Data-centre operators buy servers and power shelves built to Open Rack v3. They need a 21-inch open rack frame for 44 units, with the 48 V busbar that the gear plugs onto. An integrator fills the rack and ships it full by truck. On site it is rolled into its row, then stood level with its wheels unloaded. Technicians change gear from the cold aisle, without tools and with the power on.

Air must pass freely from front to rear. Data cables enter from above at the front, with plugs up to 100 mm across; power cords come down at the rear. Racks in a row are bolted together and take doors. The hall is dry and air-conditioned. We plan 2,000 racks a year.

The maker is a metal fabrication firm that cuts, forms, machines, welds and finishes, with regular suppliers of castings, mouldings, profiles, tube, forgings and hardware.

| Target or limit | Value |
|---|---|
| Gear (given) | 537 mm wide, 787.5 mm from latch to rear stop, 48 mm a unit |
| Latch openings (given) | 14 x 18 mm, one a unit |
| Gear's support rails (given) | 2 mm sheet, hooked into 30 x 10 mm slots every half unit |
| Busbar (given) | 6 mm blade, live tip 802.6 mm behind the latch face; return tip 1.5 mm and insulated nose 10.3 mm ahead of it; earthed 20 mm mouth with 45° lead-in; envelope 35 x 61.8 mm |
| Busbar power | at least 15 kW, at most 0.2 V lost end to end |
| Push of one plug | 100 N, moving the busbar 0.5 mm at most |
| Payload, evenly spread | at least 1400 kg, factor 1.5 on yield |
| Empty mass | at most 180 kg |
| Width | 600 mm row pitch, 603 at most |
| Depth | at most 1200 mm |
| Height on its wheels | at most 2400 mm, for doorways |
| Slope, empty or evenly loaded | 10°, on wheels and levelled (IEC 62368-1) |
| Wheels off the floor when levelled | at least 10 mm |

The designer's answer:

## Thirty millimetres a side

The row gives me 600 mm and the gear takes 537. I set the bay at 539.5 mm, which leaves each chassis 1.25 mm a side and leaves me 30.25 mm a side for everything that holds the rack up.

I rate the frame at 1600 kg, to have something in hand over the 1400 asked. Weight alone is mild: 1600 × 9.81 / 4 = 3.9 kN on each of four uprights. Side load is what counts. With a 157 kg frame, a 10° slope pulls with 1757 × 9.81 × sin 10° = 3.0 kN.

One way is a bought tube, 50 x 25 x 2 mm, with a sheet rail screwed to it. At 27 mm it fits, but the tube's second moment sideways is only 30,000 mm⁴. The other way is a folded channel 230 mm deep, closed into a box by the mounting rail itself. Its two skins of about 455 mm² stand some 27 mm apart, so 455 × 27² / 2 gives about 166,000 mm⁴ before the holes. I take the box. The sheet that carries the latch windows and slots then also carries load.

Bolted corners would let the frame travel flat, but it is shipped full anyway. Half a millimetre of slip across a 27 mm wide joint leans a 2184 mm post by 40 mm at the top. So the frame is one weldment: posts on a base tray, two headers across the top, and a canopy.

The upper sheet, apart from the headers, is 2 mm DC01. The posts, rails and cable panels weigh about 90 kg together; in 3 mm they would add 45 kg and take the frame to about 200 kg, over the limit.

The gear's support rails are 2 mm thick. On a flat wall they would narrow the bay to 535.5 mm, and no chassis would pass. The mounting rails therefore step back 2 mm where the support rails lie.

At the rear each unit meets a stop: a strap lanced from the rail, joined at both ends, standing 7 mm into the bay and met edge on. Even with a chassis pushed hard to the other side, the strap overlaps it by 4.5 mm. Latch to stop is 789.6 mm, 2.1 mm more than the gear, so shock goes into the stops and not into the busbar.

In a truck, loaded sides can spread and drop a shelf. I tie them at half height with a brace of two U-shaped 30 x 2 mm tubes. It is screwed to the rails at unit 23 and can move between units 18 and 27. With the 3 mm packers at its ends removed it is 537.5 mm wide, and slides out like a chassis. It costs one unit while fitted.

In front of the front posts I leave 194 mm for cables, with a slim corner post for the door and a panel with tie bridges each side. The roof's front openings are 160 x 120 mm, or 114 mm clear across the short way inside their grommets.

## Not falling over on wheels

An evenly filled bay has its middle 1161 mm above the floor. Four swivel castors 212 mm from the centre line, with 30 mm of trail, could all swing inboard and bear at 182 mm. That tips at atan(182 / 1161) = 8.9°, which fails. So only the front pair swivels. The rear pair is fixed and stands out under the posts at 249 mm. The tipping line then passes 217 mm from the centre line beside the load, and the rigid angle is 10.6°. Wheels of 125 mm would roll more easily, but would raise everything about 55 mm and bring this to 10.1° before any sway. I stay with 70 mm wheels.

If one front wheel hangs over a dip, the other takes the whole front share: 1757 × (960 − 600) / (960 − 232) = 869 kg. I buy castors rated at 900 kg.

That load enters well inboard of the posts. With the wheel trailing inboard, 8.2 kN acts 103 mm from the post's middle, or about 840 Nm. A flat 8 mm strap 194 mm wide would see about 410 MPa, above the yield of S355. With one edge folded down to 54 mm the beam sees about 140 MPa at its narrowest. Front and rear beams both have this section, under a 3 mm S235 tray with 45 mm sides; two channels cross between them.

The levelling feet are M16, 278 mm from the centre line. Levelled, the rack tips at about 13°. With the wheels 15 mm up, 21 mm of thread still holds. On an uneven floor one foot may carry half the rack, 8.6 kN, against a rating of 20. On the 10° slope at 1600 kg the stems reach an estimated 450 MPa. Class 8.8 yields at 640, a factor of only 1.4, so I buy them in class 10.9, which gives 900 / 450 = 2.0.

## A busbar that stays put

The blade is fixed at 6 mm, so each conductor is 2 mm thick there, with 2 mm of insulator between. Plain 44 x 2 mm strips would lose 0.0175 × 2.1 / 88 × 313 A × 2 = 0.26 V at 15 kW, too much. Behind the blade I thicken each bar to 6 mm. This gives 176 mm² and 0.13 V, or about 0.16 V when hot. Both bars are one drawn copper profile, bought silver plated; only the holes differ, so that the return leads by 1.5 mm.

Two folded halves of 1.5 mm galvanised steel form the earthed cage. Held only at deck and header, 2066 mm apart, the cage would bend 0.9 mm under one 100 N plug. I add a support at half height: two flat bars, welded into the rear posts, that reach to either side of the busbar. The longest span falls to 1074 mm and the bending to 0.13 mm. Slots in the three brackets let the busbar be set 2 mm each way from the latch face. Six screws free it to the rear.

Copper, plastic and steel grow differently, so the two middle clamping stations fix the bars and the other six let them slide.

## Making and assembling 2,000 a year

Posts, rails, cable panels and cage halves have long rows of like holes, so they are turret punched and then folded. This asks for few hole shapes and for holes kept clear of the bends. Right-hand posts and rails serve on the left upside down, which halves the part numbers. Tray, canopy, headers, beams and brackets have mixed outlines and are laser cut. The insulator is extruded; bushes and end caps are moulded. Castors, feet, nuts, screws and grommets are bought.

Foot nuts, beams and channels are welded under the tray first. Rails go into their posts, and the posts onto the tray in a jig. Cable panels, corner posts, stays, headers and canopy follow. The weldment is powder coated with threads and the earthing socket masked; serrated washers later bite through the coat to earth the busbar. Then come rivet nuts, castors, feet, unit strips and brace. The busbar is built aside and put in from the rear.

## Check against the brief

- **Gear, latch openings, support rails:** met as drawn. With coat and strips the bay is 538.8 mm wide; what welding takes from it is to be measured.
- **44 units:** 44 positions are there, but only 43 are usable while the brace is fitted. Missed by one in that state (2 below).
- **Busbar sizes:** met as drawn; position is set by gauge.
- **Power:** met, 0.16 V hot at 15 kW. Temperature rise is to be tested.
- **Plug push:** met for one plug, about 0.15 mm with the stays' own give. All 44 pushed together would move the busbar an estimated 2.7 mm, so gear goes in one piece at a time.
- **Payload:** rated 1600 kg. Upright, I estimate 120 MPa of 235 in the tray and up to 160 of 355 in the front beam; to be tested. On the 10° slope at 1600 kg the foot stems reach an estimated 450 of 900 MPa, but the weld ends at the rear header and deck yield locally. The factor of 1.5 is missed there (1 below).
- **Empty mass:** met, about 157 kg of 180.
- **Width:** 600.2 mm with its coat; weld distortion is to be measured.
- **Depth and height:** met, 1071 mm over the earth point and nut heads, 2288 mm over the grommets.
- **Slope:** met on the feet. On castors, sway leaves an estimated 10.0 to 10.3°, reckoned to the middle of the rear wheels. These are 80 mm wide, and a tipping rack stands on their outer edges, at 249 + 38 = 287 mm. That moves the tipping line from 217 to 237 mm, and atan(237 / 1161) = 11.5° gives 0.9° more. To be tested with the front wheels swung inboard. Heavy gear belongs at the bottom, and gear is drawn out only with the rack on its feet.
- **Wheel clearance:** met, 15 mm.
- **Truck, filled:** not shown. Stops, brace and welds have to be reckoned for the shocks of the road, and a full rack tested, before release.
- **Air:** met as drawn. Of the bay's 539.5 mm the busbar covers 35 and the stops 7 a side; only the busbar's supports and the brace also cross the stream.
- **Power cords:** the rear roof openings leave 37 mm behind the header, enough for cords; the size of their plugs is to be asked of the buyer.
- **Row and doors:** met as drawn, with 10 mm holes in posts and tray for M8 bolts between racks, and M6 nuts front and rear for doors.
- **Changing gear live:** no tool is needed, and 54 V is under the 60 V DC that IEC 62368-1 lets people touch. But a ring or tool in the 20 mm mouth could short the power bar to the earthed cage. What covers empty units has to be settled with the buyer before release.

Still to be done, and not yet in the model that follows; all four hold up its release:

1. Reinforce the joints at the rear header and deck with plates, sized for the factor of 1.5 on the slope. Their thickness, reach and welds have to be worked out, clear of the gear, the cords and the busbar. They draw on the 23 kg of mass in hand.
2. Ask the buyer whether the rack may travel with 43 units filled, the last going in on site once the brace is out.
3. Reckon the stops, brace and welds for the shocks of the road, and test a full rack.
4. Settle with the buyer what covers the busbar at empty units, and ask the size of the power cords' plugs.

Powder does not reach the inside of the post boxes, so this frame is for dry halls only.

design.py (build123d, millimetres) builds the pieces and their assembly, and ends with product, the parts list, where each made piece names the folder of its shop programs. Its other words: bodies: what moves as one, the first standing still; joins: how the copies of a body hold; joints: a tree, each at 0 in the pose drawn; stops: copies that meet at the end of a range; rolls: how it runs on the floor; order: each copy with the way it comes from, and how far; show: about six seconds of the product at work; comes_out: pulls right out; along: threaded on before the wire is fixed; carries: the load of its use; yearly: how many are made in a year; spec: the ratings, loads, sizes and flows of such a product. Part 1 of 2:

FILE: design.py
"""Open Rack v3 frame, 44 OU: a welded steel frame on castors and feet, with a 48 V busbar."""
from math import copysign, pi, sqrt, tan

from build123d import *


def both(*values):
    return [s * v for v in values for s in (-1, 1)]


# Frame: x = 0 in the middle, y = 0 at the front. A left post is a right one upside down.
WIDTH, DEPTH, HEIGHT = 600, 1068, 2286
SIDE = WIDTH / 2
CAGE_T, T, BASE_T, BEAM_T = 1.5, 2, 3, 8  # sheet of the busbar's cage, the upper frame, the base and its beams
BEND_R, SHALLOW_R = {CAGE_T: 3, T: 2.5, BASE_T: 3, BEAM_T: 18}, 12  # inside radius for each sheet, and of shallow air bends
ROUND, BASE_ROUND = T + BEND_R[T], BASE_T + BEND_R[BASE_T]
SEAM, FIT = 0.3, 0.15  # play where folded pieces nest, and where cut ones are fitted in; the weld bridges it
M4_CLEAR, M4_WIDE, M5_WIDE, M6_WIDE, M8_CLEAR, M16_CLEAR = 4.5, 4.8, 6.5, 7, 9, 17
RIVNUT_D, CLINCH_D, BAYING_D = 9, 6.4, 10
RIVNUT_HOLE = RIVNUT_D + 0.2  # room for the coat
WASHERS = {4: (4.3, 8, 0.5), 5: (5.3, 10, 0.6), 6: (6.4, 11, 0.7)}  # DIN 6798 A: bore, outside, thickness
SPRING_WASHER = (4.3, 9, 1)  # DIN 6796

# Open rack bay: 44 OU, for gear 537 wide and 787.5 from latch to stop
OU, UNITS, BAY = 48, 44, 539.5  # 538 to 540 once welded, coated and labelled
STOP_Y = 995
LATCH_Y = STOP_Y - 789.6
LATCH_WINDOW = (14, 18)
STOP_L, STOP_W, STOP_H = 40, 12, 7  # a strap lanced at both sides, which gear meets edge on
RAIL_SLOT = (30, 10)  # for the hooks of support rails, at every half OU
RECESS, JOGGLE = 2, 11  # depth and run of the step behind which support rails lie, clear of the bay
M5_PILOT, M6_PILOT = 4.5, 5.4  # open rack holes for thread-forming screws, which lock and earth support rails
OU_Z = [(n - (UNITS - 1) / 2) * OU for n in range(UNITS)]
RAIL_SLOT_Z = [z + d for z in OU_Z for d in both(OU / 4)]

# Castors and levelling feet
CASTOR_X, CASTOR_Y, CASTOR_PITCH = 212, (202, 960), 76
FIXED_X = 249  # the rear pair stands out under the posts, against tipping
FIXED_PLATE, FIXED_PITCH = (125, 90, 5), (105, 60)  # along and across the rack; a socket passes the wheel
CASTORS = [(x, y) for out, y in zip((CASTOR_X, FIXED_X), CASTOR_Y) for x in both(out)]
CASTOR_TURN = (0, 90, 90, 90)
WHEEL_D, WHEEL_EDGE, TRAIL, AXLE_D = 70, 2, 30, 12
SWIVEL_W, FIXED_W = 60, 80  # widths of the wheels; the rear pair is fixed, so that it cannot swing inboard
TRAILS = (TRAIL, TRAIL, 0, 0)
PLATE, PLATE_T, RACE_D, RACE_H, FORK_W, FORK_T = 100, 4, 76, 8, 40, 4
FOOT_X, FOOT_Y = 278, (48, 1045)  # the stems clear the gear, and a ratchet's head clears the posts
FEET = [(x, y) for y in FOOT_Y for x in (FOOT_X, -FOOT_X)]
FOOT_D, FOOT_PITCH, FOOT_KEY, FOOT_L, FOOT_Z = 16, 2, 8, 95, 43  # screwed up for rolling
PAD_D, PAD_H = 32, 15
FOOT_NUT_D, FOOT_NUT_H = 25, 30  # 21 of thread still holds with the wheels 15 off the floor

# Open Rack v3 48 V busbar: power on the left, return on the right, y = 0 at the power bar's tip
BUS_Y = LATCH_Y + 802.6
BLADE, BAR_T, NOSE, RETURN_LEAD = 6, 2, 10.3, 1.5
CAGE_W, MOUTH, CAGE_FRONT, CAGE_REAR, CAGE_GAP = 35, 20, -8.8, 53, 2
CAGE_L, BAR_L = 2116, 2100
FLARE, FLARE_Y = 4, CAGE_FRONT + CAGE_T / sqrt(2)  # the mouth's 45 degree lead-in, wider than the clip's float; the earth face follows it
WAIST, SHOULDER_Y = MOUTH / 2 + CAGE_T, 38  # the waist keeps screws and nuts inside the envelope
BACK_Y = SHOULDER_Y + CAGE_W / 2 - WAIST
CAGE_SECTION = [(WAIST + FLARE, FLARE_Y), (WAIST, FLARE_Y + FLARE), (WAIST, SHOULDER_Y), (CAGE_W / 2, BACK_Y), (CAGE_W / 2, CAGE_REAR), (CAGE_GAP / 2, CAGE_REAR)]
BLADE_D, BAR_D, BODY_T = 20, 44, 6
CORE = BLADE / 2 - BAR_T
BAR_SECTION = [(0, 0), (BAR_T, 0), (BAR_T, BLADE_D), (BODY_T, BLADE_D + BODY_T - BAR_T), (BODY_T, BAR_D), (0, BAR_D)]
HEEL = [(CORE, BAR_D + 0.2), (BLADE / 2, BAR_D + 0.2), (BLADE / 2, BAR_D + 2), (-BLADE / 2, BAR_D + 2), (-BLADE / 2, BAR_D + 0.2), (-CORE, BAR_D + 0.2)]
INSULATOR_SECTION = [(0, -NOSE), (BLADE / 2, BLADE / 2 - NOSE), (BLADE / 2, -RETURN_LEAD), (CORE, -RETURN_LEAD), *HEEL,
                     (-CORE, 0), (-BLADE / 2, 0), (-BLADE / 2, BLADE / 2 - NOSE)]  # the power bar locates it, between nose and heel
NOSE_VOID = [(-1.5, -6.5), (1.5, -6.5), (1.5, -3), (-1.5, -3)]
FIXED_Z, SLIDING_Z = both(3 * OU), both(9 * OU, 15 * OU, 21 * OU)  # bars and insulator grow from the middle stations as they warm
STATION_Y, STATION_Z, STATION_D, STATION_SLOT, DEBURR = 31, FIXED_Z + SLIDING_Z, 7, (7, M4_CLEAR), 0.5
INSULATOR_HOLES = {8: FIXED_Z, 13: SLIDING_Z}
BUSH_D, BUSH_H, BUSH_BORE, DRAFT = 14, MOUTH / 2 - CORE - BODY_T, 4.2, 0.012  # draft: mm a mm
SLEEVE_D, SLEEVE_L = STATION_D - 0.1, BODY_T + CORE - 0.1  # the flanges take the clamp: 1.2 Nm keeps them under 15 MPa
VENT, VENTS = (42, 3), [(y, n * OU) for y in (19, 25, 31) for n in range(-21, 22) if n * OU not in STATION_Z]
CAP_Z, CAP_T, HOOD_H, EAR_Y, EAR_W = BAR_L / 2 + 3, 2, 6, 25, 14  # the end caps leave the insulator 3 to grow
CAP_REAR = CAGE_REAR - CAGE_T - SEAM
CAP_FLOOR = [(MOUTH - 2 * SEAM, CAGE_FRONT, CAP_REAR), (CAGE_W - 2 * (CAGE_T + SEAM), BACK_Y + CAGE_T, CAP_REAR),  # width, front, rear
             (2 * (WAIST + CAP_T), EAR_Y - EAR_W / 2, EAR_Y + EAR_W / 2)]
HOOD_X, HOOD_Y = CORE + BODY_T + SEAM + CAP_T, BAR_D + 2 + SEAM + CAP_T
HOOD_SECTION = [(HOOD_X, BLADE_D), (HOOD_X, HOOD_Y), (-HOOD_X, HOOD_Y), (-HOOD_X, BLADE_D)]
EAR_SLOT, EAR_SLOTS = (EAR_W + 2 * SEAM, CAP_T + SEAM), [(EAR_Y, z) for z in both(CAP_Z + CAP_T / 2)]

# Base
DECK, BASE_H = 100, 45
UNDER_DECK, DECK_W = DECK - BASE_T, WIDTH - 2 * BASE_ROUND
WINDOW, NOTCH, NOTCH_X = (300, 532), (40, 45), 110
BASE_BAYING_Y, BASE_BAYING_Z = (372, 580, 788), 70
BASE_NUT_X, BASE_NUT_Z = both(100), 82  # M6, for hold-down brackets
BOLT_X = both(CASTOR_X - CASTOR_PITCH / 2, CASTOR_X + CASTOR_PITCH / 2)
MEMBER_Y, MEMBER_W, MEMBER_H, MEMBER_L = (418, 744), 60, BASE_H - BASE_T, WIDTH - 2 * (BASE_T + SEAM)
MEMBER_SECTION = [(MEMBER_W / 2, -MEMBER_H), (MEMBER_W / 2, 0), (-MEMBER_W / 2, 0), (-MEMBER_W / 2, -MEMBER_H)]
BEAM_WING, BEAM_NOTCH_Y = DEPTH - BASE_ROUND - CASTOR_Y[1], 20  # the wings run on under the posts, and carry the rear feet
BEAM_SECTION = [(BEAM_WING, 0), (-92, 0), (-92, -54)]
BEAM_BOLTS = [(x, y) for x in BOLT_X for y in both(CASTOR_PITCH / 2)]
FIXED_BOLTS = [(x + dx, y) for x in both(FIXED_X) for dx in both(FIXED_PITCH[1] / 2) for y in both(FIXED_PITCH[0] / 2)]
PLUG_D, PLUG_X = 16, both(271)  # for plug welds under the rails
BEAM_HOLES = {M8_CLEAR: BEAM_BOLTS, PLUG_D: [(x, y) for x in PLUG_X for y in (-30, 10, 50)]}
REAR_BEAM_HOLES = {M16_CLEAR: [(x, FOOT_Y[1] - CASTOR_Y[1]) for x in both(FOOT_X)], PLUG_D: [(x, y) for x in PLUG_X for y in both(15)]}
REAR_BEAM_THREADS = {8: BEAM_BOLTS + FIXED_BOLTS}  # M8, for the deck's screws from above and the castors' from below
FOOT_PLATE_W, FOOT_PLATE_L = 40, 111.2  # from the tray's front bend to the beam
FOOT_PLATE_HOLE = (FOOT_X - DECK_W / 2 + FOOT_PLATE_W, FOOT_Y[0] - BASE_ROUND)
CASTOR_H = UNDER_DECK - BEAM_T
CASTOR_BOLTS, BEAM_SCREWS = ([(x, y + d) for x, d in BEAM_BOLTS] for y in CASTOR_Y)
MEMBER_BOLTS = [(x, y) for y in MEMBER_Y for x in BOLT_X]
DRAIN_D, DRAINS = 8, [(x, y) for y in (345, 857) for x in both(284)]  # out of the posts' boxes

# Posts: sections by their outside corners, heights from the middle of the post
POST_L = HEIGHT - T - DECK
POST_Z = DECK + POST_L / 2
POST_W = SIDE - BAY / 2
CORNER_W, CORNER_D, FRONT_Y, FRONT_D, REAR_D = 26, 70, 194, 230, 225
REAR_Y = DEPTH - REAR_D
LAP = 25  # flanges that lap the rails
SKIRT = 1.5  # outside faces run on so far, to sit on the shoulder of the tray's bend
CORNER_SECTION = [(-CORNER_W, 22), (-CORNER_W, 0), (0, 0), (0, CORNER_D), (-24, CORNER_D)]
FRONT_SECTION = [(-LAP, 0), (0, 0), (0, FRONT_D), (-LAP, FRONT_D)]
REAR_SECTION = [(-LAP, 0), (0, 0), (0, REAR_D), (-POST_W, REAR_D)]
CORNER_NUTS = [(-CORNER_W / 2, z) for z in both(14, 330, 652, 985, 1035) + [553, 853, 930]]  # M6, for doors and cable parts
REAR_NUTS = [(-POST_W / 2, z) for z in both(46, 250, 553, 985, 1035) + [-930, -853, 897]]
TIE_D, TIE_HOLES = 6, [(52, z + d) for z in [0] + both(430, 860) for d in both(10)]
BAYING_Y, BAYING_Z = (135, 127), (1005, 1055)
FRONT_BAYING, REAR_BAYING = ([(y, z) for z in both(*BAYING_Z)] for y in BAYING_Y)
ESD_HOLE = (-CORNER_W / 2, -62)  # for the point that takes a wrist strap's 4 mm plug

# Mounting rails: they form the sides of the bay and close the posts to boxes
RAIL_L = UNITS * OU + 10
BAY_Z, RAIL_TOP = DECK + RAIL_L / 2, DECK + RAIL_L
STAY_W, STAY_T = 40, 6  # the busbar's stays lie between the stop rails and the rear posts' flanges
STAY_Y = DEPTH - T - STAY_W / 2
LATCH_RAIL_Y, STOP_RAIL_Y, RAIL_FLANGE, LATCH_LAND, STOP_LAND = FRONT_Y + T, REAR_Y + T, 24, 77, 104
LATCH_RAIL_D, STOP_RAIL_D = FRONT_D - 2 * (T + SEAM), STAY_Y - STAY_W / 2 - FIT - STOP_RAIL_Y
LATCH_SECTION = [(RAIL_FLANGE, LATCH_RAIL_D), (RECESS, LATCH_RAIL_D), (RECESS, LATCH_LAND + JOGGLE), (0, LATCH_LAND), (0, 0), (RAIL_FLANGE, 0)]
STOP_SECTION = [(POST_W - T, STOP_RAIL_D), (0, STOP_RAIL_D), (0, STOP_LAND), (RECESS, STOP_LAND - JOGGLE), (RECESS, 0), (RAIL_FLANGE, 0)]
LATCH_WINDOWS = [(LATCH_Y + LATCH_WINDOW[0] / 2 - LATCH_RAIL_Y, z) for z in OU_Z]
STOPS = [(STOP_Y + STOP_W / 2 - STOP_RAIL_Y, z) for z in OU_Z]
FRONT_SLOTS, REAR_SLOTS = ([(y, z) for z in RAIL_SLOT_Z] for y in (183, 70))
FRONT_PILOTS, REAR_PILOTS = ({M6_PILOT: [(y, z) for z in OU_Z], M5_PILOT: [(y, z + OU / 2) for z in OU_Z[:-1]]} for y in (154, 32))
ACCESS = (34, 22)  # passes the head, nut and spanner of an M8 baying bolt
FRONT_ACCESS, REAR_ACCESS = ([(y - T, z) for z in both(BAYING_Z[0] + BAY_Z - POST_Z, sum(BAYING_Z) / 2)] for y in BAYING_Y)
COLLAR_H = 1.5  # sheet and collar hold 3.5 turns of M6 (5 Nm) in the rails, and 4 of M4 (1.5 Nm) in the cage
STRIP_Y, STRIP_W, STRIP_L, STRIP_T = 248, 48, UNITS * OU / 2, 0.25  # two lengths a side
TICK, TICK_Z = (20, 3), [z + STRIP_L / 2 for z in OU_Z[:UNITS // 2]]  # cut through, as the film is too thin to engrave

# Canopy and headers
CANOPY_H, FRONT_LIP, SIDE_LIP, REAR_LIP = 46, 22, 25, 12
LIP_Z = HEIGHT - CANOPY_H
ROOF_INSET, RELIEF = T + SEAM, ROUND + 1  # the roof reaches into the posts and pilots them
FASCIA_L, REAR_FLANGE_L = WIDTH - 2 * (CORNER_W + SEAM), BAY - 2 * SEAM
SIDE_SPANS = [(CORNER_D + SEAM, FRONT_Y - SEAM), (FRONT_Y + FRONT_D + SEAM, REAR_Y - SEAM)]
DATA_HOLE, CORD_HOLE = (160, 120, 15), (160, 50, 15)  # the front pair passes a plug of 110, the rear pair the power shelves' cords
CABLE_HOLES = {hole: [(x, y) for x in both(150)] for hole, y in ((DATA_HOLE, 110), (CORD_HOLE, 1030))}
GROMMET_WALL, GROMMET_LIP, GROMMET_BEAD = 3, 5, 0.8
HEADER_Y, HEADER_L, HEADER_H = (FRONT_Y + ROUND, 935), WIDTH - 2 * (T + FIT), POST_L - RAIL_L
HEADER_SECTION = [(25, HEADER_H), (0, HEADER_H), (0, 0), (80, 0)]

# Busbar mounts: one forked bracket on the deck, the stays and the rear header; undone, the busbar comes out to the rear
MOUNT_Y, STAY_TOP, STAY_X = BUS_Y + CAGE_REAR, 1174, (20, 295)
BRACKET_W, BRACKET_D, BRACKET_BAR, BRACKET_H, BRACKET_GAP = 74, 63, 24, 40, (CAGE_W + 3, BASE_ROUND + BASE_T)
BRACKET_SECTION = [(-BRACKET_D, 0), (BASE_T, 0), (BASE_T, BRACKET_H)]
SETTING = 2  # the slots give so much each way, in depth and in height
TOE_X, TOE_Y, CAGE_SCREW_X, CAGE_SCREW_Z = 28, (1007, STAY_Y), 7, 28
TOE_SLOTS = [(x, y - MOUNT_Y) for x in both(TOE_X) for y in TOE_Y]
CAGE_HOLES = [(CAGE_SCREW_X, z + CAGE_SCREW_Z - BAY_Z) for z in (DECK, STAY_TOP)]
CAGE_HOLES += [(x, -z) for x, z in CAGE_HOLES]  # one stays spare, so that both halves are alike
EARTH_X = [-240, -224]  # for a two-hole lug
HEADER_NUTS = [(x, TOE_Y[0] - HEADER_Y[1]) for x in both(TOE_X) + EARTH_X]
DECK_NUTS = [(x, STAY_Y) for x in both(TOE_X)]
DECK_HOLES = {30: [(x, 65) for x in both(200)], 16: [(x, 98) for x in both(246)],  # for cables and pallet bolts
              M16_CLEAR: FEET, M8_CLEAR: CASTOR_BOLTS + BEAM_SCREWS + MEMBER_BOLTS, DRAIN_D: DRAINS, CLINCH_D: DECK_NUTS}

# Cable panel, between corner post and front post; heights from the middle of the posts
PANEL_X, PANEL_D, PANEL_L, PANEL_FLANGE = SIDE - 8, FRONT_Y - CORNER_D, LIP_Z - DECK, 17
PANEL_SECTION = [(-PANEL_FLANGE, -PANEL_D / 2), (0, -PANEL_D / 2), (0, PANEL_D / 2), (-PANEL_FLANGE, PANEL_D / 2)]
BRIDGE_W = 30
BRIDGES = {(26, 4.5): [z + d for z in [0] + both(142, 442, 662, 872) for d in both(20)],  # (length, height): for cable ties
           (50, 6): both(275, 567, 757, 977)}  # for straps
PANEL_SCREW_D, PANEL_CLEAR = 5.5, 6  # sheet-metal screws, which cut their thread in the latch rail
PANEL_SCREWS = [(280.5, 142 + 5 * OU * n) for n in range(9)]  # x and z in the frame
PANEL_HOLES = [(x - PANEL_X, z - POST_Z) for x, z in PANEL_SCREWS]
POST_HOLES, RAIL_HOLES = ([(x - x0, s * (z - z0)) for x, z in PANEL_SCREWS for s in both(1)] for x0, z0 in ((SIDE, POST_Z), (BAY / 2, BAY_Z)))

# Brace at OU 23, movable from OU 18 to 27: two U tubes back to back
TUBE_D, TUBE_WALL, TUBE_R = 30, 2, 75
BRACE_Y, BRACE_Z, BRACE_REACH = 595, BAY_Z + OU_Z[22], 312
PACKER = (46, 40, 3)  # between each end and its rail: with these out, the brace slides through the bay
BRACE_W = BAY + 2 * (RECESS - PACKER[2])
FLAT_L, FLAT_T, FLAT_W, FLAT_BLEND = 60, 2 * TUBE_WALL, pi * (TUBE_D - TUBE_WALL) / 2 + TUBE_WALL, 1.2 * TUBE_D
FLAT_Y = BRACE_REACH - FLAT_L / 2
TUBE_VENT_D = 4  # underneath
BRACE_HOLES = [(-14, -9.5), (14, 9.5)]  # about the middle of a flattened end
FRONT_COLLARS = [(BRACE_Y - FLAT_Y - LATCH_RAIL_Y + y, z + dz) for z in OU_Z[17:27] for y, dz in BRACE_HOLES]
REAR_COLLARS = [(BRACE_Y + FLAT_Y - STOP_RAIL_Y + y, z + dz) for z in OU_Z[17:27] for y, dz in BRACE_HOLES]

ABOVE = (Align.CENTER, Align.CENTER, Align.MIN)
BELOW = (Align.CENTER, Align.CENTER, Align.MAX)


def turns(corners, t):
    """Angle to the left and inside radius at each corner of a section."""
    ways = [Vector(b) - Vector(a) for a, b in zip(corners, corners[1:])]
    angles = [a.get_signed_angle(b, Vector(0, 0, 1)) for a, b in zip(ways, ways[1:])]
    return [(angle, BEND_R[t] if abs(angle) > 15 else SHALLOW_R) for angle in angles]


def folded(corners, t=T):
    """Section of folded sheet from the corners of its outside, anticlockwise."""
    with BuildSketch() as section:
        with BuildLine():
            FilletPolyline(*corners, radius=[r + t if angle > 0 else r for angle, r in turns(corners, t)])
            offset(amount=t, side=Side.LEFT)
        make_face()
    return section.sketch


def pierce(plane, places, shape, *sizes, depth=T):
    """Cuts a pattern of one shape through the sheet that lies at the plane."""
    with BuildSketch(plane.offset(-depth)) as holes:
        with Locations(*places):
            shape(*sizes)
    extrude(holes.sketch, amount=2 * depth, mode=Mode.SUBTRACT)


def collars(plane, places, thread, t=T):
    """Tapped collars, drawn up from the face at the plane."""
    with BuildSketch(plane) as rims:
        with Locations(*places):
            Circle((thread + t) / 2)
    extrude(rims.sketch, amount=COLLAR_H)
    pierce(plane, places, Circle, thread / 2)


def bridges(x, places, length, width, height):
    """Straps, cut along both sides and pressed out toward -x from the face at x."""
    ramp = T * tan(pi / 8)  # keeps the thickness on the 45 degree ramps
    for root, grow, mode in ((x, ramp, Mode.ADD), (x + T, -ramp, Mode.SUBTRACT)):
        with BuildSketch(Plane.XZ.offset(-places[0][0])) as straps, Locations(*[(root, z) for _, z in places]):
            Trapezoid(length + grow, height, 45, rotation=90, align=(Align.CENTER, Align.MIN))
        extrude(straps.sketch, amount=width / 2, both=True, mode=mode)


def make_base_tray():
    with BuildPart() as tray:
        with Locations((0, DEPTH / 2)):
            Box(WIDTH, DEPTH, BASE_H, align=BELOW)
        fillet(tray.edges().group_by(Axis.Z)[-1], BASE_ROUND)
        offset(amount=-BASE_T, openings=tray.faces().sort_by(Axis.Z)[0])
        with Locations((0, DEPTH / 2)), GridLocations(WIDTH, DEPTH, 2, 2):  # corner reliefs and seams
            Box(2 * BASE_ROUND, 2 * BASE_ROUND, BASE_ROUND, align=BELOW, mode=Mode.SUBTRACT)
            Box(2 * (BASE_T + SEAM), 2 * (BASE_T + SEAM), BASE_H, align=BELOW, mode=Mode.SUBTRACT)
        pierce(Plane.XY, [(0, DEPTH / 2)], Rectangle, *WINDOW, depth=BASE_T)
        pierce(Plane.XY, [(x, DEPTH / 2) for x in both(NOTCH_X)], Rectangle, NOTCH[0], WINDOW[1] + 2 * NOTCH[1], depth=BASE_T)
        for d, places in DECK_HOLES.items():
            pierce(Plane.XY, places, Circle, d / 2, depth=BASE_T)
        pierce(Plane.YZ, [(y, BASE_BAYING_Z - DECK) for y in BASE_BAYING_Y], Circle, BAYING_D / 2, depth=SIDE)
        pierce(Plane.XZ, [(x, BASE_NUT_Z - DECK) for x in BASE_NUT_X], Circle, RIVNUT_HOLE / 2, depth=DEPTH)
    return tray.part

def make_base_member():
    with BuildPart() as member:
        with BuildSketch(Plane.YZ):
            add(folded(MEMBER_SECTION, BASE_T))
        extrude(amount=MEMBER_L / 2, both=True)
        with GridLocations(MEMBER_L, 0, 2, 1):  # clear of the tray's bends
            Box(MEMBER_L - DECK_W, MEMBER_W, BASE_ROUND, align=BELOW, mode=Mode.SUBTRACT)
        pierce(Plane.XY, [(x, 0) for x in BOLT_X], Circle, M8_CLEAR / 2, depth=BASE_T)
    return member.part

def cross_beam(holes):
    with BuildPart() as beam:
        with BuildSketch(Plane.YZ):
            add(folded(BEAM_SECTION, BEAM_T))
        extrude(amount=DECK_W / 2, both=True)
        for d, places in holes.items():
            pierce(Plane.XY, places, Circle, d / 2, depth=BEAM_T)
        pierce(Plane.XY, [(0, BEAM_WING)], RectangleRounded, WINDOW[0], 2 * (BEAM_WING - BEAM_NOTCH_Y), BEAM_T, depth=BEAM_T)  # clear of the tray's window
    return beam.part


def make_castor_beam():
    return cross_beam(BEAM_HOLES)


def make_rear_beam():
    return cross_beam(REAR_BEAM_HOLES | REAR_BEAM_THREADS)


def make_foot_plate():
    with BuildPart() as plate:
        Box(FOOT_PLATE_W, FOOT_PLATE_L, BEAM_T, align=(Align.MIN, Align.MIN, Align.CENTER))
        pierce(Plane.XY, [FOOT_PLATE_HOLE], Circle, M16_CLEAR / 2, depth=BEAM_T)
    return plate.part


def upright(section, seats):
    """A folded post; what stands on the flat of the deck, given as (x0, y0, x1, y1), is cut back at both ends."""
    extrude(folded(section), amount=POST_L / 2 + SKIRT, both=True)
    for x0, y0, x1, y1 in seats:
        with Locations(*[((x0 + x1) / 2, (y0 + y1) / 2, z) for z in both(POST_L / 2 + SKIRT)]):
            Box(x1 - x0, y1 - y0, 2 * SKIRT, mode=Mode.SUBTRACT)


def make_corner_post():
    with BuildPart() as post:
        upright(CORNER_SECTION, [(-POST_W, 0, ROUND - CORNER_W, CORNER_D), (-POST_W, CORNER_D - ROUND, 0, CORNER_D)])
        pierce(Plane.XZ, CORNER_NUTS, Circle, RIVNUT_HOLE / 2)
        pierce(Plane.XZ, [ESD_HOLE], Circle, TIE_D / 2)
        pierce(Plane.YZ, TIE_HOLES, Circle, TIE_D / 2)
    return post.part


def make_front_post():
    with BuildPart() as post:
        upright(FRONT_SECTION, [(-POST_W, 0, 0, ROUND), (-POST_W, FRONT_D - ROUND, 0, FRONT_D)])
        pierce(Plane.YZ, FRONT_BAYING, Circle, BAYING_D / 2)
        pierce(Plane.XZ, POST_HOLES, Circle, PANEL_CLEAR / 2)
    return post.part


def make_rear_post():
    with BuildPart() as post:
        upright(REAR_SECTION, [(-POST_W, 0, 0, ROUND)])
        pierce(Plane.YZ, REAR_BAYING, Circle, BAYING_D / 2)
        pierce(Plane.XZ.offset(-REAR_D), REAR_NUTS, Circle, RIVNUT_HOLE / 2)
    return post.part


def mounting_rail(section, slots, pilots, brace_holes):
    """A folded rail, with the holes of its recess."""
    extrude(folded(section), amount=RAIL_L / 2, both=True)
    recess = Plane.YZ.offset(RECESS + T)
    collars(recess, brace_holes, 6)
    pierce(recess, slots, Rectangle, *RAIL_SLOT)
    for d, places in pilots.items():
        pierce(recess, places, Circle, d / 2)


def make_latch_rail():
    with BuildPart() as rail:
        mounting_rail(LATCH_SECTION, FRONT_SLOTS, FRONT_PILOTS, FRONT_COLLARS)
        pierce(Plane.YZ.offset(RECESS), FRONT_ACCESS, SlotOverall, *ACCESS, 90)
        pierce(Plane.YZ, LATCH_WINDOWS, Rectangle, *LATCH_WINDOW)
        pierce(Plane.XZ, RAIL_HOLES, Circle, M5_PILOT / 2)
    return rail.part


def make_stop_rail():
    with BuildPart() as rail:
        mounting_rail(STOP_SECTION, REAR_SLOTS, REAR_PILOTS, REAR_COLLARS)
        pierce(Plane.YZ, REAR_ACCESS, SlotOverall, *ACCESS, 90)
        bridges(0, STOPS, STOP_L, STOP_W, STOP_H)
    return rail.part


def make_cable_panel():
    with BuildPart() as panel:
        with BuildSketch(Plane.XY.offset(-POST_L / 2)):
            add(folded(PANEL_SECTION))
        extrude(amount=PANEL_L)
        pierce(Plane.XZ, PANEL_HOLES, Circle, PANEL_CLEAR / 2, depth=PANEL_D)
        for (length, height), places in BRIDGES.items():
            bridges(-T, [(0, z) for z in places], length, BRIDGE_W, height)
    return panel.part


def make_header():
    with BuildPart() as header:
        with BuildSketch(Plane.YZ):
            add(folded(HEADER_SECTION, BASE_T))
        extrude(amount=HEADER_L / 2, both=True)
        pierce(Plane.XY, HEADER_NUTS, Circle, CLINCH_D / 2, depth=BASE_T)
    return header.part


def make_canopy():
    flanges = [((0, 0), (0, 1), FASCIA_L, FRONT_LIP), ((0, DEPTH), (0, -1), REAR_FLANGE_L, REAR_LIP)]
    flanges += [((s * SIDE, (y0 + y1) / 2), (-s, 0), y1 - y0, SIDE_LIP) for s in both(1) for y0, y1 in SIDE_SPANS]
    with BuildPart() as canopy:
        with BuildSketch(), Locations((0, DEPTH / 2)):
            RectangleRounded(WIDTH - 2 * ROOF_INSET, DEPTH - 2 * ROOF_INSET, BEND_R[T])
        extrude(amount=-T)
        for middle, inward, length, lip in flanges:
            across = Plane(middle, x_dir=inward, z_dir=Vector(inward).cross(Vector(0, 0, 1)))
            with Locations(across):
                Box(2 * RELIEF, 2 * RELIEF, length + 2 * T, mode=Mode.SUBTRACT)
            with BuildSketch(across):
                add(folded([(2 * RELIEF, 0), (0, 0), (0, -CANOPY_H), (lip, -CANOPY_H)]))
            extrude(amount=length / 2, both=True)
        for hole, places in CABLE_HOLES.items():
            pierce(Plane.XY, places, RectangleRounded, *hole)
    return canopy.part


def make_brace_tube():
    leg_x, round_y = (BRACE_W - TUBE_D) / 2, FLAT_L + FLAT_BLEND - BRACE_REACH
    with BuildPart() as tube:
        with BuildLine():
            FilletPolyline((leg_x, round_y), (leg_x, -TUBE_D / 2), (-leg_x, -TUBE_D / 2), (-leg_x, round_y), radius=TUBE_R)
        with BuildSketch(Plane.XZ.offset(-round_y)), Locations((leg_x, 0)):
            Circle(TUBE_D / 2)
            Circle(TUBE_D / 2 - TUBE_WALL, mode=Mode.SUBTRACT)
        sweep()
        pierce(Plane.XY.offset(-TUBE_D / 2), [(0, -TUBE_D / 2)], Circle, TUBE_VENT_D / 2, depth=2 * TUBE_WALL)
        for s in both(1):  # each end is pressed shut, flush with the outside
            for inset, mode in ((0, Mode.ADD), (TUBE_WALL, Mode.SUBTRACT)):
                for y, thick in ((round_y, TUBE_D - 0.02), (round_y - FLAT_BLEND, FLAT_T + 0.02)):
                    with BuildSketch(Plane.XZ.offset(-y)), Locations((s * (BRACE_W - thick) / 2, 0)):
                        SlotOverall(thick + pi * (TUBE_D - thick) / 2 - 2 * inset, thick - 2 * inset, rotation=90)
                loft(mode=mode)
            with BuildSketch(Plane.XZ.offset(BRACE_REACH)), Locations((s * (BRACE_W - FLAT_T) / 2, 0)):
                SlotOverall(FLAT_W, FLAT_T, rotation=90)
            extrude(amount=-FLAT_L)
            pierce(Plane.YZ.offset(s * BRACE_W / 2), [(y - FLAT_Y, s * z) for y, z in BRACE_HOLES], Circle, M6_WIDE / 2, depth=2 * FLAT_T)
    return tube.part


def make_packer():
    length, width, thick = PACKER
    with BuildPart() as packer:
        with BuildSketch(Plane.YZ):
            RectangleRounded(length, width, thick)
            with Locations(*BRACE_HOLES):
                Circle(M6_WIDE / 2, mode=Mode.SUBTRACT)
        extrude(amount=thick)
    return packer.part


def make_busbar_stay():
    inner, outer = STAY_X
    with BuildPart() as stay:
        with Locations(((inner + outer) / 2, 0)):
            Box(outer - inner, STAY_W, STAY_T)
        pierce(Plane.XY, [(TOE_X, 0)], Circle, 5 / 2, depth=STAY_T)  # M5
    return stay.part


def make_busbar_bracket():
    with BuildPart() as bracket:
        with BuildSketch(Plane.YZ):
            add(folded(BRACKET_SECTION, BASE_T))
        extrude(amount=BRACKET_W / 2, both=True)
        Box(BRACKET_GAP[0], 2 * BRACKET_D, BRACKET_GAP[1], align=ABOVE, mode=Mode.SUBTRACT)
        pierce(Plane.XZ, [(x, BRACKET_H) for x in both(BRACKET_W / 2)], Rectangle, BRACKET_W - CAGE_W, 2 * (BRACKET_H - BRACKET_BAR), depth=BASE_T)
        pierce(Plane.XY, TOE_SLOTS, SlotCenterToCenter, 2 * SETTING, M5_WIDE, 90, depth=BASE_T)
        pierce(Plane.XZ, [(x, CAGE_SCREW_Z) for x in both(CAGE_SCREW_X)], SlotCenterToCenter, 2 * SETTING, M4_WIDE, 90, depth=BASE_T)
    return bracket.part


def make_cage_half():
    wall = Plane.YZ.offset(WAIST)
    with BuildPart() as cage:
        extrude(folded(CAGE_SECTION, CAGE_T), amount=CAGE_L / 2, both=True)
        pierce(wall, [(STATION_Y, z) for z in FIXED_Z], Circle, M4_CLEAR / 2)
        pierce(wall, [(STATION_Y, z) for z in SLIDING_Z], SlotOverall, *STATION_SLOT, 90)
        collars(Plane.XZ.offset(CAGE_T - CAGE_REAR), CAGE_HOLES, 4, CAGE_T)
        pierce(wall, VENTS, SlotOverall, *VENT, 90)
        pierce(wall, EAR_SLOTS, Rectangle, *EAR_SLOT)
    return cage.part


def bar(section, hole_y, holes, void=()):
    """A length of profile, drilled at each station of the busbar."""
    with BuildPart() as length:
        with BuildSketch():
            Polygon(*section, align=None)
            if void:
                Polygon(*void, align=None, mode=Mode.SUBTRACT)
        extrude(amount=BAR_L / 2, both=True)
        for d, stations in holes.items():
            with Locations(Plane.YZ.offset(BODY_T)), Locations(*[(hole_y, z) for z in stations]):
                CounterSinkHole(d / 2, d / 2 + DEBURR, counter_sink_angle=90)
    return length.part


def make_power_bar():
    return bar(BAR_SECTION, STATION_Y, {STATION_D: STATION_Z})


def make_return_bar():
    return bar(BAR_SECTION, STATION_Y + RETURN_LEAD, {STATION_D: STATION_Z})


def make_insulator():
    return bar(INSULATOR_SECTION, STATION_Y, INSULATOR_HOLES, NOSE_VOID)


def make_end_cap():  # it shuts the cage and hoods the bars' ends; its ears sit in the cage's walls
    with BuildPart() as cap:
        with BuildSketch():
            for width, front, rear in CAP_FLOOR:
                with Locations((0, (front + rear) / 2)):
                    RectangleRounded(width, rear - front, BEND_R[CAGE_T] - SEAM)
        extrude(amount=CAP_T)
        extrude(folded(HOOD_SECTION, CAP_T), amount=HOOD_H, dir=(0, 0, -1), taper=1)
    return cap.part


def make_bush():
    with BuildPart() as bush:
        with BuildSketch(Plane.XZ):
            Polygon((BUSH_BORE / 2, BUSH_H), (BUSH_BORE / 2 + DRAFT * (BUSH_H + SLEEVE_L), -SLEEVE_L), (SLEEVE_D / 2 - DRAFT * SLEEVE_L, -SLEEVE_L),
                    (SLEEVE_D / 2, 0), (BUSH_D / 2, 0), (BUSH_D / 2 - DRAFT * BUSH_H, BUSH_H), align=None)
            fillet(vertices().sort_by_distance((SLEEVE_D / 2, 0))[0], 0.5)
        revolve(axis=Axis.Z)
    return bush.part


def make_ou_strip():
    with BuildPart() as strip:
        with BuildSketch(Plane.YZ):
            Rectangle(STRIP_W, STRIP_L)
        extrude(amount=-STRIP_T)
        pierce(Plane.YZ, [(0, z) for z in TICK_Z], Rectangle, *TICK)
    return strip.part


# Bought parts
def hex_socket(z, across_flats, depth):
    pierce(Plane.XY.offset(z), [(0, 0)], RegularPolygon, across_flats / sqrt(3), 6, depth=depth)


def make_button_screw(d, length):  # ISO 7380; the sheet-metal screw lacks its point
    head_d, head_h, key = {4: (7.6, 2.2, 2.5), 5: (9.5, 2.75, 3), 5.5: (10, 3, 3), 6: (10.5, 3.3, 4), 8: (14, 4.4, 5)}[d]
    with BuildPart() as screw:
        with BuildSketch(Plane.XZ):
            with BuildLine():
                rim = Polyline((0.6 * key, head_h), (0, head_h), (0, -length), (d / 2, -length), (d / 2, 0), (head_d / 2, 0), (head_d / 2, head_h / 6))
                RadiusArc(rim @ 0, rim @ 1, 0.6 * head_d)
            make_face()
        revolve(axis=Axis.Z)
        hex_socket(head_h, key, head_h / 2)
    return screw.part


def make_hex_screw(d, length, across_flats, head_h):  # ISO 4017
    with BuildPart() as screw:
        with BuildSketch():
            RegularPolygon(across_flats / sqrt(3), 6)
        extrude(amount=head_h)
        Cylinder(d / 2, length, align=BELOW)
    return screw.part


def make_washer(bore, outside, thick):  # serrated ones bite through the paint to earth; all are drawn flat
    with BuildPart() as washer:
        Cylinder(outside / 2, thick, align=ABOVE)
        Hole(bore / 2)
    return washer.part


def make_grommet(width, depth, radius):
    with BuildPart() as grommet:
        for z, grow in ((T, GROMMET_LIP), (0, 0), (-T, GROMMET_BEAD)):
            with BuildSketch(Plane.XY.offset(z)):
                RectangleRounded(width + 2 * grow, depth + 2 * grow, radius + grow)
            extrude(amount=-T)
        pierce(Plane.XY, [(0, 0)], RectangleRounded, width - 2 * GROMMET_WALL, depth - 2 * GROMMET_WALL, radius - GROMMET_WALL, depth=2 * T)
    return grommet.part


def make_lock_nut(d, across_flats, height, collar):  # ISO 7040 and DIN 980
    with BuildPart() as nut:
        with BuildSketch():
            RegularPolygon(across_flats / sqrt(3), 6)
        extrude(amount=height)
        Cylinder(0.45 * across_flats, height + collar, align=ABOVE)
        Hole(d / 2)
    return nut.part


def make_insert(thread, head_d, head_h, shank_d, shank_l):  # without knurl, and without the bulge that setting raises
    with BuildPart() as insert:
        Cylinder(head_d / 2, head_h, align=ABOVE)
        Cylinder(shank_d / 2, shank_l, align=BELOW)
        Hole(thread / 2)
    return insert.part


def make_esd_point():
    with BuildPart() as point:
        Cylinder(9, 2, align=ABOVE)
        chamfer(point.edges().sort_by(Axis.Z)[-1], 0.8)
        Cylinder(TIE_D / 2 - 0.05, 16, align=BELOW)
        Hole(2)
    return point.part


def make_foot_nut():
    with BuildPart() as nut:
        Cylinder(FOOT_NUT_D / 2, FOOT_NUT_H, align=BELOW)
        Hole(FOOT_D / 2)
    return nut.part

def make_foot():  # the pad swivels on the stem, but is drawn in one with it
    with BuildPart() as foot:
        Cylinder(PAD_D / 2, PAD_H, align=ABOVE)
        chamfer(foot.edges().sort_by(Axis.Z)[-1], PAD_H / 2)
        Cylinder(FOOT_D / 2, FOOT_L, align=ABOVE)
        hex_socket(FOOT_L, FOOT_KEY, FOOT_KEY)
    return foot.part


def top_plate(length, width, thick, pitch):
    with BuildSketch() as outline:
        RectangleRounded(length, width, 8)
        with GridLocations(*pitch, 2, 2):
            Circle(M8_CLEAR / 2, mode=Mode.SUBTRACT)
    extrude(outline.sketch, amount=-thick)

def legs(top, trail, width):
    """The two legs and the axle of a castor."""
    axle_z, gap = WHEEL_D / 2 - CASTOR_H, width + 1
    with BuildSketch(Plane.XZ.offset(gap / 2), Plane.XZ.offset(-gap / 2 - FORK_T)) as outline:
        with BuildLine():
            Line((-FORK_W / 2, top), (FORK_W / 2, top))
            CenterArc((trail, axle_z), AXLE_D, 0, 360)
        make_hull()
    extrude(outline.sketch, amount=FORK_T, dir=(0, -1, 0))
    with Locations((trail, 0, axle_z)):
        Cylinder(AXLE_D / 2, gap + 4 * FORK_T, rotation=(90, 0, 0))


def make_castor_plate():
    with BuildPart() as plate:
        top_plate(PLATE, PLATE, PLATE_T, (CASTOR_PITCH, CASTOR_PITCH))
        Cylinder(RACE_D / 2, PLATE_T + RACE_H, align=BELOW)
    return plate.part


def make_castor_fork():
    with BuildPart() as fork:
        with Locations((0, 0, -PLATE_T - RACE_H)):
            Cylinder(RACE_D / 2, FORK_T, align=BELOW)
        legs(-PLATE_T - RACE_H, TRAIL, SWIVEL_W)
    return fork.part


def make_fixed_castor():
    with BuildPart() as castor:
        top_plate(*FIXED_PLATE, FIXED_PITCH)
        legs(-FIXED_PLATE[2], 0, FIXED_W)
    return castor.part


def make_wheel(width):
    with BuildPart() as wheel:
        Cylinder(WHEEL_D / 2, width, rotation=(90, 0, 0))
        fillet(wheel.edges().filter_by(GeomType.CIRCLE), WHEEL_EDGE)
        pierce(Plane.XZ, [(0, 0)], Circle, AXLE_D / 2 + 0.05, depth=width)
    return wheel.part


def sides(x, y, z):
    """Places of a right-hand piece and of its left-hand copy, which is upside down."""
    return [Pos(x, y, z), Pos(-x, y, z) * Rot(0, 180, 0)]


if __name__ == "__main__":
    base_member, foot_plate, header = make_base_member(), make_foot_plate(), make_header()
    corner_post, front_post, rear_post, cable_panel = make_corner_post(), make_front_post(), make_rear_post(), make_cable_panel()
    latch_rail, stop_rail, ou_strip, brace_tube, packer = make_latch_rail(), make_stop_rail(), make_ou_strip(), make_brace_tube(), make_packer()
    stay, bracket, cage_half, bush, end_cap = make_busbar_stay(), make_busbar_bracket(), make_cage_half(), make_bush(), make_end_cap()
    foot, foot_nut, plate, fork, fixed_castor = make_foot(), make_foot_nut(), make_castor_plate(), make_castor_fork(), make_fixed_castor()
    swivel_wheel, fixed_wheel, panel_screw = make_wheel(SWIVEL_W), make_wheel(FIXED_W), make_button_screw(PANEL_SCREW_D, 13)
    m8x30, m8x20, m6x16, m5x10, m4x30, m4x8 = (make_button_screw(*size) for size in ((8, 30), (8, 20), (6, 16), (5, 10), (4, 30), (4, 8)))
    m8x10, m8x12 = make_button_screw(8, 10), make_hex_screw(8, 12, 13, 5.3)  # Beam screw and Castor screw, thread lock
    m4_washer, m5_washer, m6_washer, spring_washer = (make_washer(*size) for size in (*WASHERS.values(), SPRING_WASHER))
    on_m4, on_m5, on_m6, on_spring = (Pos(0, 0, thick) for _, _, thick in (*WASHERS.values(), SPRING_WASHER))
    lock_nut, m4_nut, grommet, cord_grommet = make_lock_nut(8, 13, 6.8, 2.4), make_lock_nut(4, 7, 3.2, 1), make_grommet(*DATA_HOLE), make_grommet(*CORD_HOLE)
    rivet_nut, clinch_nut = make_insert(6, 13, 0.8, RIVNUT_D, 14), make_insert(5, 8.7, 2, CLINCH_D, 0.9)
    DOWN, FRONT, BACK, LEFT, RIGHT = Rot(180, 0, 0), Rot(90, 0, 0), Rot(-90, 0, 0), Rot(0, -90, 0), Rot(0, 90, 0)
    castors = [Pos(x, y, CASTOR_H) * Rot(0, 0, turn) for (x, y), turn in zip(CASTORS, CASTOR_TURN)]
    axles = [p * Pos(trail, 0, WHEEL_D / 2 - CASTOR_H) for p, trail in zip(castors, TRAILS)]
    busbar = Pos(0, BUS_Y, BAY_Z)
    stations = [busbar * Pos(0, STATION_Y, z) for z in STATION_Z]
    rivet_nuts = [p * Pos(x, 0, z) * FRONT for p in sides(SIDE, 0, POST_Z) for x, z in CORNER_NUTS]
    rivet_nuts += [Pos(x, y, BASE_NUT_Z) * way for y, way in ((0, FRONT), (DEPTH, BACK)) for x in BASE_NUT_X]
    rivet_nuts += [p * Pos(x, 0, z) * BACK for p in sides(SIDE, DEPTH, POST_Z) for x, z in REAR_NUTS]
    brace_ends = [p * Pos(BRACE_W / 2, end) for p in sides(0, BRACE_Y, BRACE_Z) for end in both(FLAT_Y)]
    brace_screws = [p * Pos(-FLAT_T, y, z) * LEFT for p in brace_ends for y, z in BRACE_HOLES]
    mounts = [Pos(0, MOUNT_Y, DECK), Pos(0, MOUNT_Y, STAY_TOP), Pos(0, MOUNT_Y, RAIL_TOP) * Rot(0, 180, 0)]
    cage_screws = [p * Pos(x, BASE_T, CAGE_SCREW_Z) * BACK for p in mounts for x in both(CAGE_SCREW_X)]
    bracket_screws = [p * Pos(x, y - MOUNT_Y, BASE_T) for p, y in zip(mounts, (STAY_Y, STAY_Y, TOE_Y[0])) for x in both(TOE_X)]
    earth_screws = [Pos(x, TOE_Y[0], RAIL_TOP) * DOWN for x in EARTH_X]
    assembly = Compound(children=[
        Pos(0, 0, DECK) * make_base_tray(),  # Base tray-1
        *[Pos(0, y, UNDER_DECK) * base_member for y in MEMBER_Y],  # Base member
        Pos(0, CASTOR_Y[0], UNDER_DECK) * make_castor_beam(),  # Castor beam-1
        Pos(0, CASTOR_Y[1], UNDER_DECK) * make_rear_beam(),  # Rear beam-1
        *[p * foot_plate for p in sides(DECK_W / 2 - FOOT_PLATE_W, BASE_ROUND, UNDER_DECK - BEAM_T / 2)],  # Foot plate
        *[Pos(x, y, CASTOR_H) * foot_nut for x, y in FEET],  # Foot nut
        *[p * corner_post for p in sides(SIDE, 0, POST_Z)],  # Corner post
        *[p * front_post for p in sides(SIDE, FRONT_Y, POST_Z)],  # Front post
        *[p * rear_post for p in sides(SIDE, REAR_Y, POST_Z)],  # Rear post
        *[p * latch_rail for p in sides(BAY / 2, LATCH_RAIL_Y, BAY_Z)],  # Latch rail
        *[p * stop_rail for p in sides(BAY / 2, STOP_RAIL_Y, BAY_Z)],  # Stop rail
        *[Pos(0, FRONT_Y - PANEL_D / 2, POST_Z) * Rot(0, 0, a) * Pos(PANEL_X, 0) * cable_panel for a in (0, 180)],  # Cable panel
        *[Pos(0, y, RAIL_TOP) * header for y in HEADER_Y],  # Header
        Pos(0, 0, HEIGHT) * make_canopy(),  # Canopy-1
        *[Pos(0, BRACE_Y, BRACE_Z) * Rot(0, 0, a) * brace_tube for a in (0, 180)],  # Brace tube
        *[p * packer for p in brace_ends],  # Packer
        *[p * Pos(0, 0, z) * ou_strip for p in sides(BAY / 2, STRIP_Y, BAY_Z) for z in both(STRIP_L / 2)],  # OU strip
        *[p * stay for p in sides(0, STAY_Y, STAY_TOP - STAY_T / 2)],  # Busbar stay
        *[p * bracket for p in mounts],  # Busbar bracket
        *[p * cage_half for p in sides(0, BUS_Y, BAY_Z)],  # Cage half
        busbar * Pos(-CORE, 0) * Rot(0, 180, 0) * make_power_bar(),  # Power bar-1
        busbar * Pos(CORE, -RETURN_LEAD) * make_return_bar(),  # Return bar-1
        busbar * make_insulator(),  # Insulator-1
        *[p * Pos(0, 0, CAP_Z) * end_cap for p in sides(0, BUS_Y, BAY_Z)],  # End cap
        *[p * way * Pos(0, 0, CORE + BODY_T) * bush for way in (RIGHT, LEFT) for p in stations],  # Bush
        *[p * RIGHT * Pos(0, 0, WAIST) * spring_washer for p in stations],  # Busbar washer
        *[p * RIGHT * Pos(0, 0, WAIST) * on_spring * m4x30 for p in stations],  # Busbar screw
        *[p * LEFT * Pos(0, 0, WAIST) * m4_nut for p in stations],  # Busbar nut
        *[p * m4_washer for p in cage_screws],  # Cage washer
        *[p * on_m4 * m4x8 for p in cage_screws],  # Cage screw
        *[p * m5_washer for p in bracket_screws + earth_screws],  # Earth washer
        *[p * on_m5 * m5x10 for p in bracket_screws],  # Bracket screw
        *[p * on_m5 * m5x10 for p in earth_screws],  # Earth screw
        *[Pos(x, y, UNDER_DECK) * DOWN * clinch_nut for x, y in DECK_NUTS],  # Clinch nut
        *[Pos(x, HEADER_Y[1] + y, RAIL_TOP + BASE_T) * clinch_nut for x, y in HEADER_NUTS],  # Clinch nut
        *[p * rivet_nut for p in rivet_nuts],  # Rivet nut
        *[Pos(s * x, FRONT_Y - T, z) * FRONT * panel_screw for s in both(1) for x, z in PANEL_SCREWS],  # Panel screw
        Pos(SIDE + ESD_HOLE[0], 0, POST_Z + ESD_HOLE[1]) * FRONT * make_esd_point(),  # ESD point-1
        *[Pos(x, y, HEIGHT) * grommet for x, y in CABLE_HOLES[DATA_HOLE]],  # Grommet
        *[Pos(x, y, HEIGHT) * cord_grommet for x, y in CABLE_HOLES[CORD_HOLE]],  # Cord grommet
        *[p * m6_washer for p in brace_screws],  # Brace washer
        *[p * on_m6 * m6x16 for p in brace_screws],  # Brace screw
        *[Pos(x, y, DECK) * m8x30 for x, y in CASTOR_BOLTS],  # Base screw
        *[Pos(x, y, DECK) * m8x20 for x, y in MEMBER_BOLTS],  # Member screw
        *[Pos(x, y, DECK) * m8x10 for x, y in BEAM_SCREWS],  # Beam screw
        *[Pos(x, CASTOR_Y[1] + y, CASTOR_H - FIXED_PLATE[2]) * DOWN * m8x12 for x, y in FIXED_BOLTS],  # Castor screw
        *[Pos(x, y, CASTOR_H - PLATE_T) * DOWN * lock_nut for x, y in CASTOR_BOLTS],  # Lock nut
        *[Pos(x, y, UNDER_DECK - BASE_T) * DOWN * lock_nut for x, y in MEMBER_BOLTS],  # Lock nut
        *[p * plate for p in castors[:2]],  # Castor plate
        *[p * fork for p in castors[:2]],  # Castor fork
        *[p * swivel_wheel for p in axles[:2]],  # Castor wheel
        *[p * fixed_castor for p in castors[2:]],  # Fixed castor
        *[p * fixed_wheel for p in axles[2:]],  # Fixed wheel
        *[Pos(x, y, FOOT_Z) * foot for x, y in FEET],  # Levelling foot
    ])


def copies(name, last, first=1):
    return [f"{name}-{n}" for n in range(first, last + 1)]


def made(name, material, finish):
    return {name: {"folder": name.lower().replace(" ", "_"), "material": material, "finish": finish}}


def put(names, way, travel):
    return {"put": names, "from": way, "travel": travel}


def each(names, way, travel):
    return [put([name], way, travel) for name in names]


def aside(first, names, way, travel):
    """A group of that name, in which the others are put on the first."""
    return {"group": first, "steps": [{"put": [first]}, put(names, way, travel)]}


def thread(male, d, pitch, start, end):
    return {"threads": [{"male": male, "d": d, "pitch": pitch, "from": [0, 0, start], "to": [0, 0, end]}]}


PAINT = "#303032 paint"
PLATED, NYLON = {"material": "mild steel S235", "finish": "zinc steel"}, {"material": "PA6", "finish": "light grey plastic"}
BOLT_STEEL = {"material": "bolt steel 23MnB4", "finish": "zinc steel"}
SWIVEL, FIXED = ({"bought": f"{kind} castor {WHEEL_D} x {width}, 900 kg, plate {size[0]} x {size[1]}"}
                 for kind, width, size in (("swivel", SWIVEL_W, (PLATE, PLATE)), ("fixed", FIXED_W, FIXED_PLATE)))
UP, UNDER, AHEAD, BEHIND, TO_RIGHT, TO_LEFT = [0, 0, 1], [0, 0, -1], [0, -1, 0], [0, 1, 0], [1, 0, 0], [-1, 0, 0]
FRONT_NUTS = 2 * len(CORNER_NUTS) + len(BASE_NUT_X)
NUT_SEATS = [f"Corner post-{n}" for n in (1, 2) for _ in CORNER_NUTS] + 2 * ["Base tray-1" for _ in BASE_NUT_X]
NUT_SEATS += [f"Rear post-{n}" for n in (1, 2) for _ in REAR_NUTS]
FOOT_SEATS = {"Foot plate-1": ["Foot nut-1"], "Foot plate-2": ["Foot nut-2"], "Rear beam-1": copies("Foot nut", 4, 3)}
WHEELS, GROMMETS = copies("Castor wheel", 2) + copies("Fixed wheel", 2), copies("Grommet", 2) + copies("Cord grommet", 2)
TURN = 360 / FOOT_PITCH
FOOT_OUT, FOOT_UP = ((CASTOR_H - FOOT_NUT_H - FOOT_Z - h) * TURN for h in (FOOT_L, PAD_H))
CORNERS, ROLL = range(1, 5), 500
PAYLOAD = 1600  # kg

product = {
    "name": "Open Rack v3 frame, 44 OU",
    "yearly": 2000,
    "pieces": {
        **made("Base tray", "mild steel S235", PAINT),
        **made("Base member", "mild steel S235", PAINT),
        **made("Castor beam", "structural steel S355", PAINT),
        **made("Rear beam", "structural steel S355", PAINT),
        **made("Foot plate", "structural steel S355", PAINT),
        **made("Corner post", "steel DC01", PAINT),
        **made("Front post", "steel DC01", PAINT),
        **made("Rear post", "steel DC01", PAINT),
        **made("Latch rail", "steel DC01", PAINT),
        **made("Stop rail", "steel DC01", PAINT),
        **made("Cable panel", "steel DC01", PAINT),
        **made("Header", "mild steel S235", PAINT),
        **made("Canopy", "steel DC01", PAINT),
        **made("Brace tube", "mild steel S235", PAINT),
        **made("Packer", "galvanised steel DX51D", "zinc steel"),
        **made("OU strip", "PET", "#dcdcdc plastic"),
        **made("Busbar stay", "structural steel S355", PAINT),
        **made("Busbar bracket", "mild steel S235", PAINT),
        **made("Cage half", "galvanised steel DX51D", "#222224 paint"),  # the earth faces are masked and stay bare zinc
        **made("Power bar", "copper", "silver"),  # both profiles come plated, as the shop's bath is too short; cuts stay bare
        **made("Return bar", "copper", "silver"),
        **made("Insulator", "PC V0", "black plastic"),
        **made("End cap", "PBT-GF30 V0", "black plastic"),
        **made("Bush", "PBT-GF30 V0", "grey plastic"),
        **{name: {"bought": size, "finish": "zinc steel"} for name, size in {
            "Busbar screw": "ISO7380 M4x30", "Cage screw": "ISO7380 M4x8", "Bracket screw": "ISO7380 M5x10", "Earth screw": "ISO7380 M5x10",
            "Clinch nut": "CLINCH M5", "Brace screw": "ISO7380 M6x16", "Base screw": "ISO7380 M8x30", "Member screw": "ISO7380 M8x20",
            "Beam screw": "ISO7380 M8x10", "Castor screw": "ISO4017 M8x12", "Lock nut": "ISO7040 M8"}.items()},
        **{name: {"bought": f"serrated lock washer DIN 6798 A M{d}", "material": "spring steel", "finish": "zinc steel"}
           for name, d in zip(("Cage washer", "Earth washer", "Brace washer"), WASHERS)},
        "Busbar washer": {"bought": "conical spring washer DIN 6796 M4", "material": "spring steel", "finish": "zinc steel"},
        "Busbar nut": {"bought": "all-metal lock nut DIN 980 M4", **BOLT_STEEL, **thread(False, 4, 0.7, 4.2, 0)},
        "Panel screw": {"bought": "self-tapping screw ST5.5 x 13, button head", **BOLT_STEEL, **thread(True, PANEL_SCREW_D, -1.8, 0, -13)},
        **{name: {"bought": f"edge grommet {hole[0]} x {hole[1]} for 2 mm sheet", "material": "rubber EPDM", "finish": "black rubber"}
           for name, hole in (("Grommet", DATA_HOLE), ("Cord grommet", CORD_HOLE))},
        "Rivet nut": {"bought": "blind rivet nut M6, knurled, low head", "material": "cold-heading steel C10C", "finish": "blackened steel", "grams": 4,
                      **thread(False, 6, 1, -6, -14)},
        "ESD point": {"bought": "weld-in ESD bonding point 18 mm, bore 4", "material": "stainless steel 304", "finish": "stainless steel", "grams": 6},
        "Castor plate": SWIVEL | PLATED,
        "Castor fork": SWIVEL | PLATED,
        "Castor wheel": SWIVEL | NYLON,
        "Fixed castor": FIXED | PLATED,
        "Fixed wheel": FIXED | NYLON,
        "Foot nut": {"bought": "round weld nut M16, 25 x 30, unplated", "material": "mild steel S235", "finish": PAINT,
                     **thread(False, FOOT_D, FOOT_PITCH, 0, -FOOT_NUT_H)},
        "Levelling foot": {"bought": "levelling foot M16 x 80, class 10.9, pad 32, hex socket 8, 20 kN", **BOLT_STEEL, "grams": 190,
                           **thread(True, FOOT_D, FOOT_PITCH, FOOT_L, PAD_H)},
    },
    "bodies": {"frame": ["Base tray-1"],
               **{f"fork {n}": [f"Castor fork-{n}"] for n in (1, 2)},
               **{f"wheel {n}": [wheel] for n, wheel in zip(CORNERS, WHEELS)},
               **{f"foot {n}": [f"Levelling foot-{n}"] for n in CORNERS}},
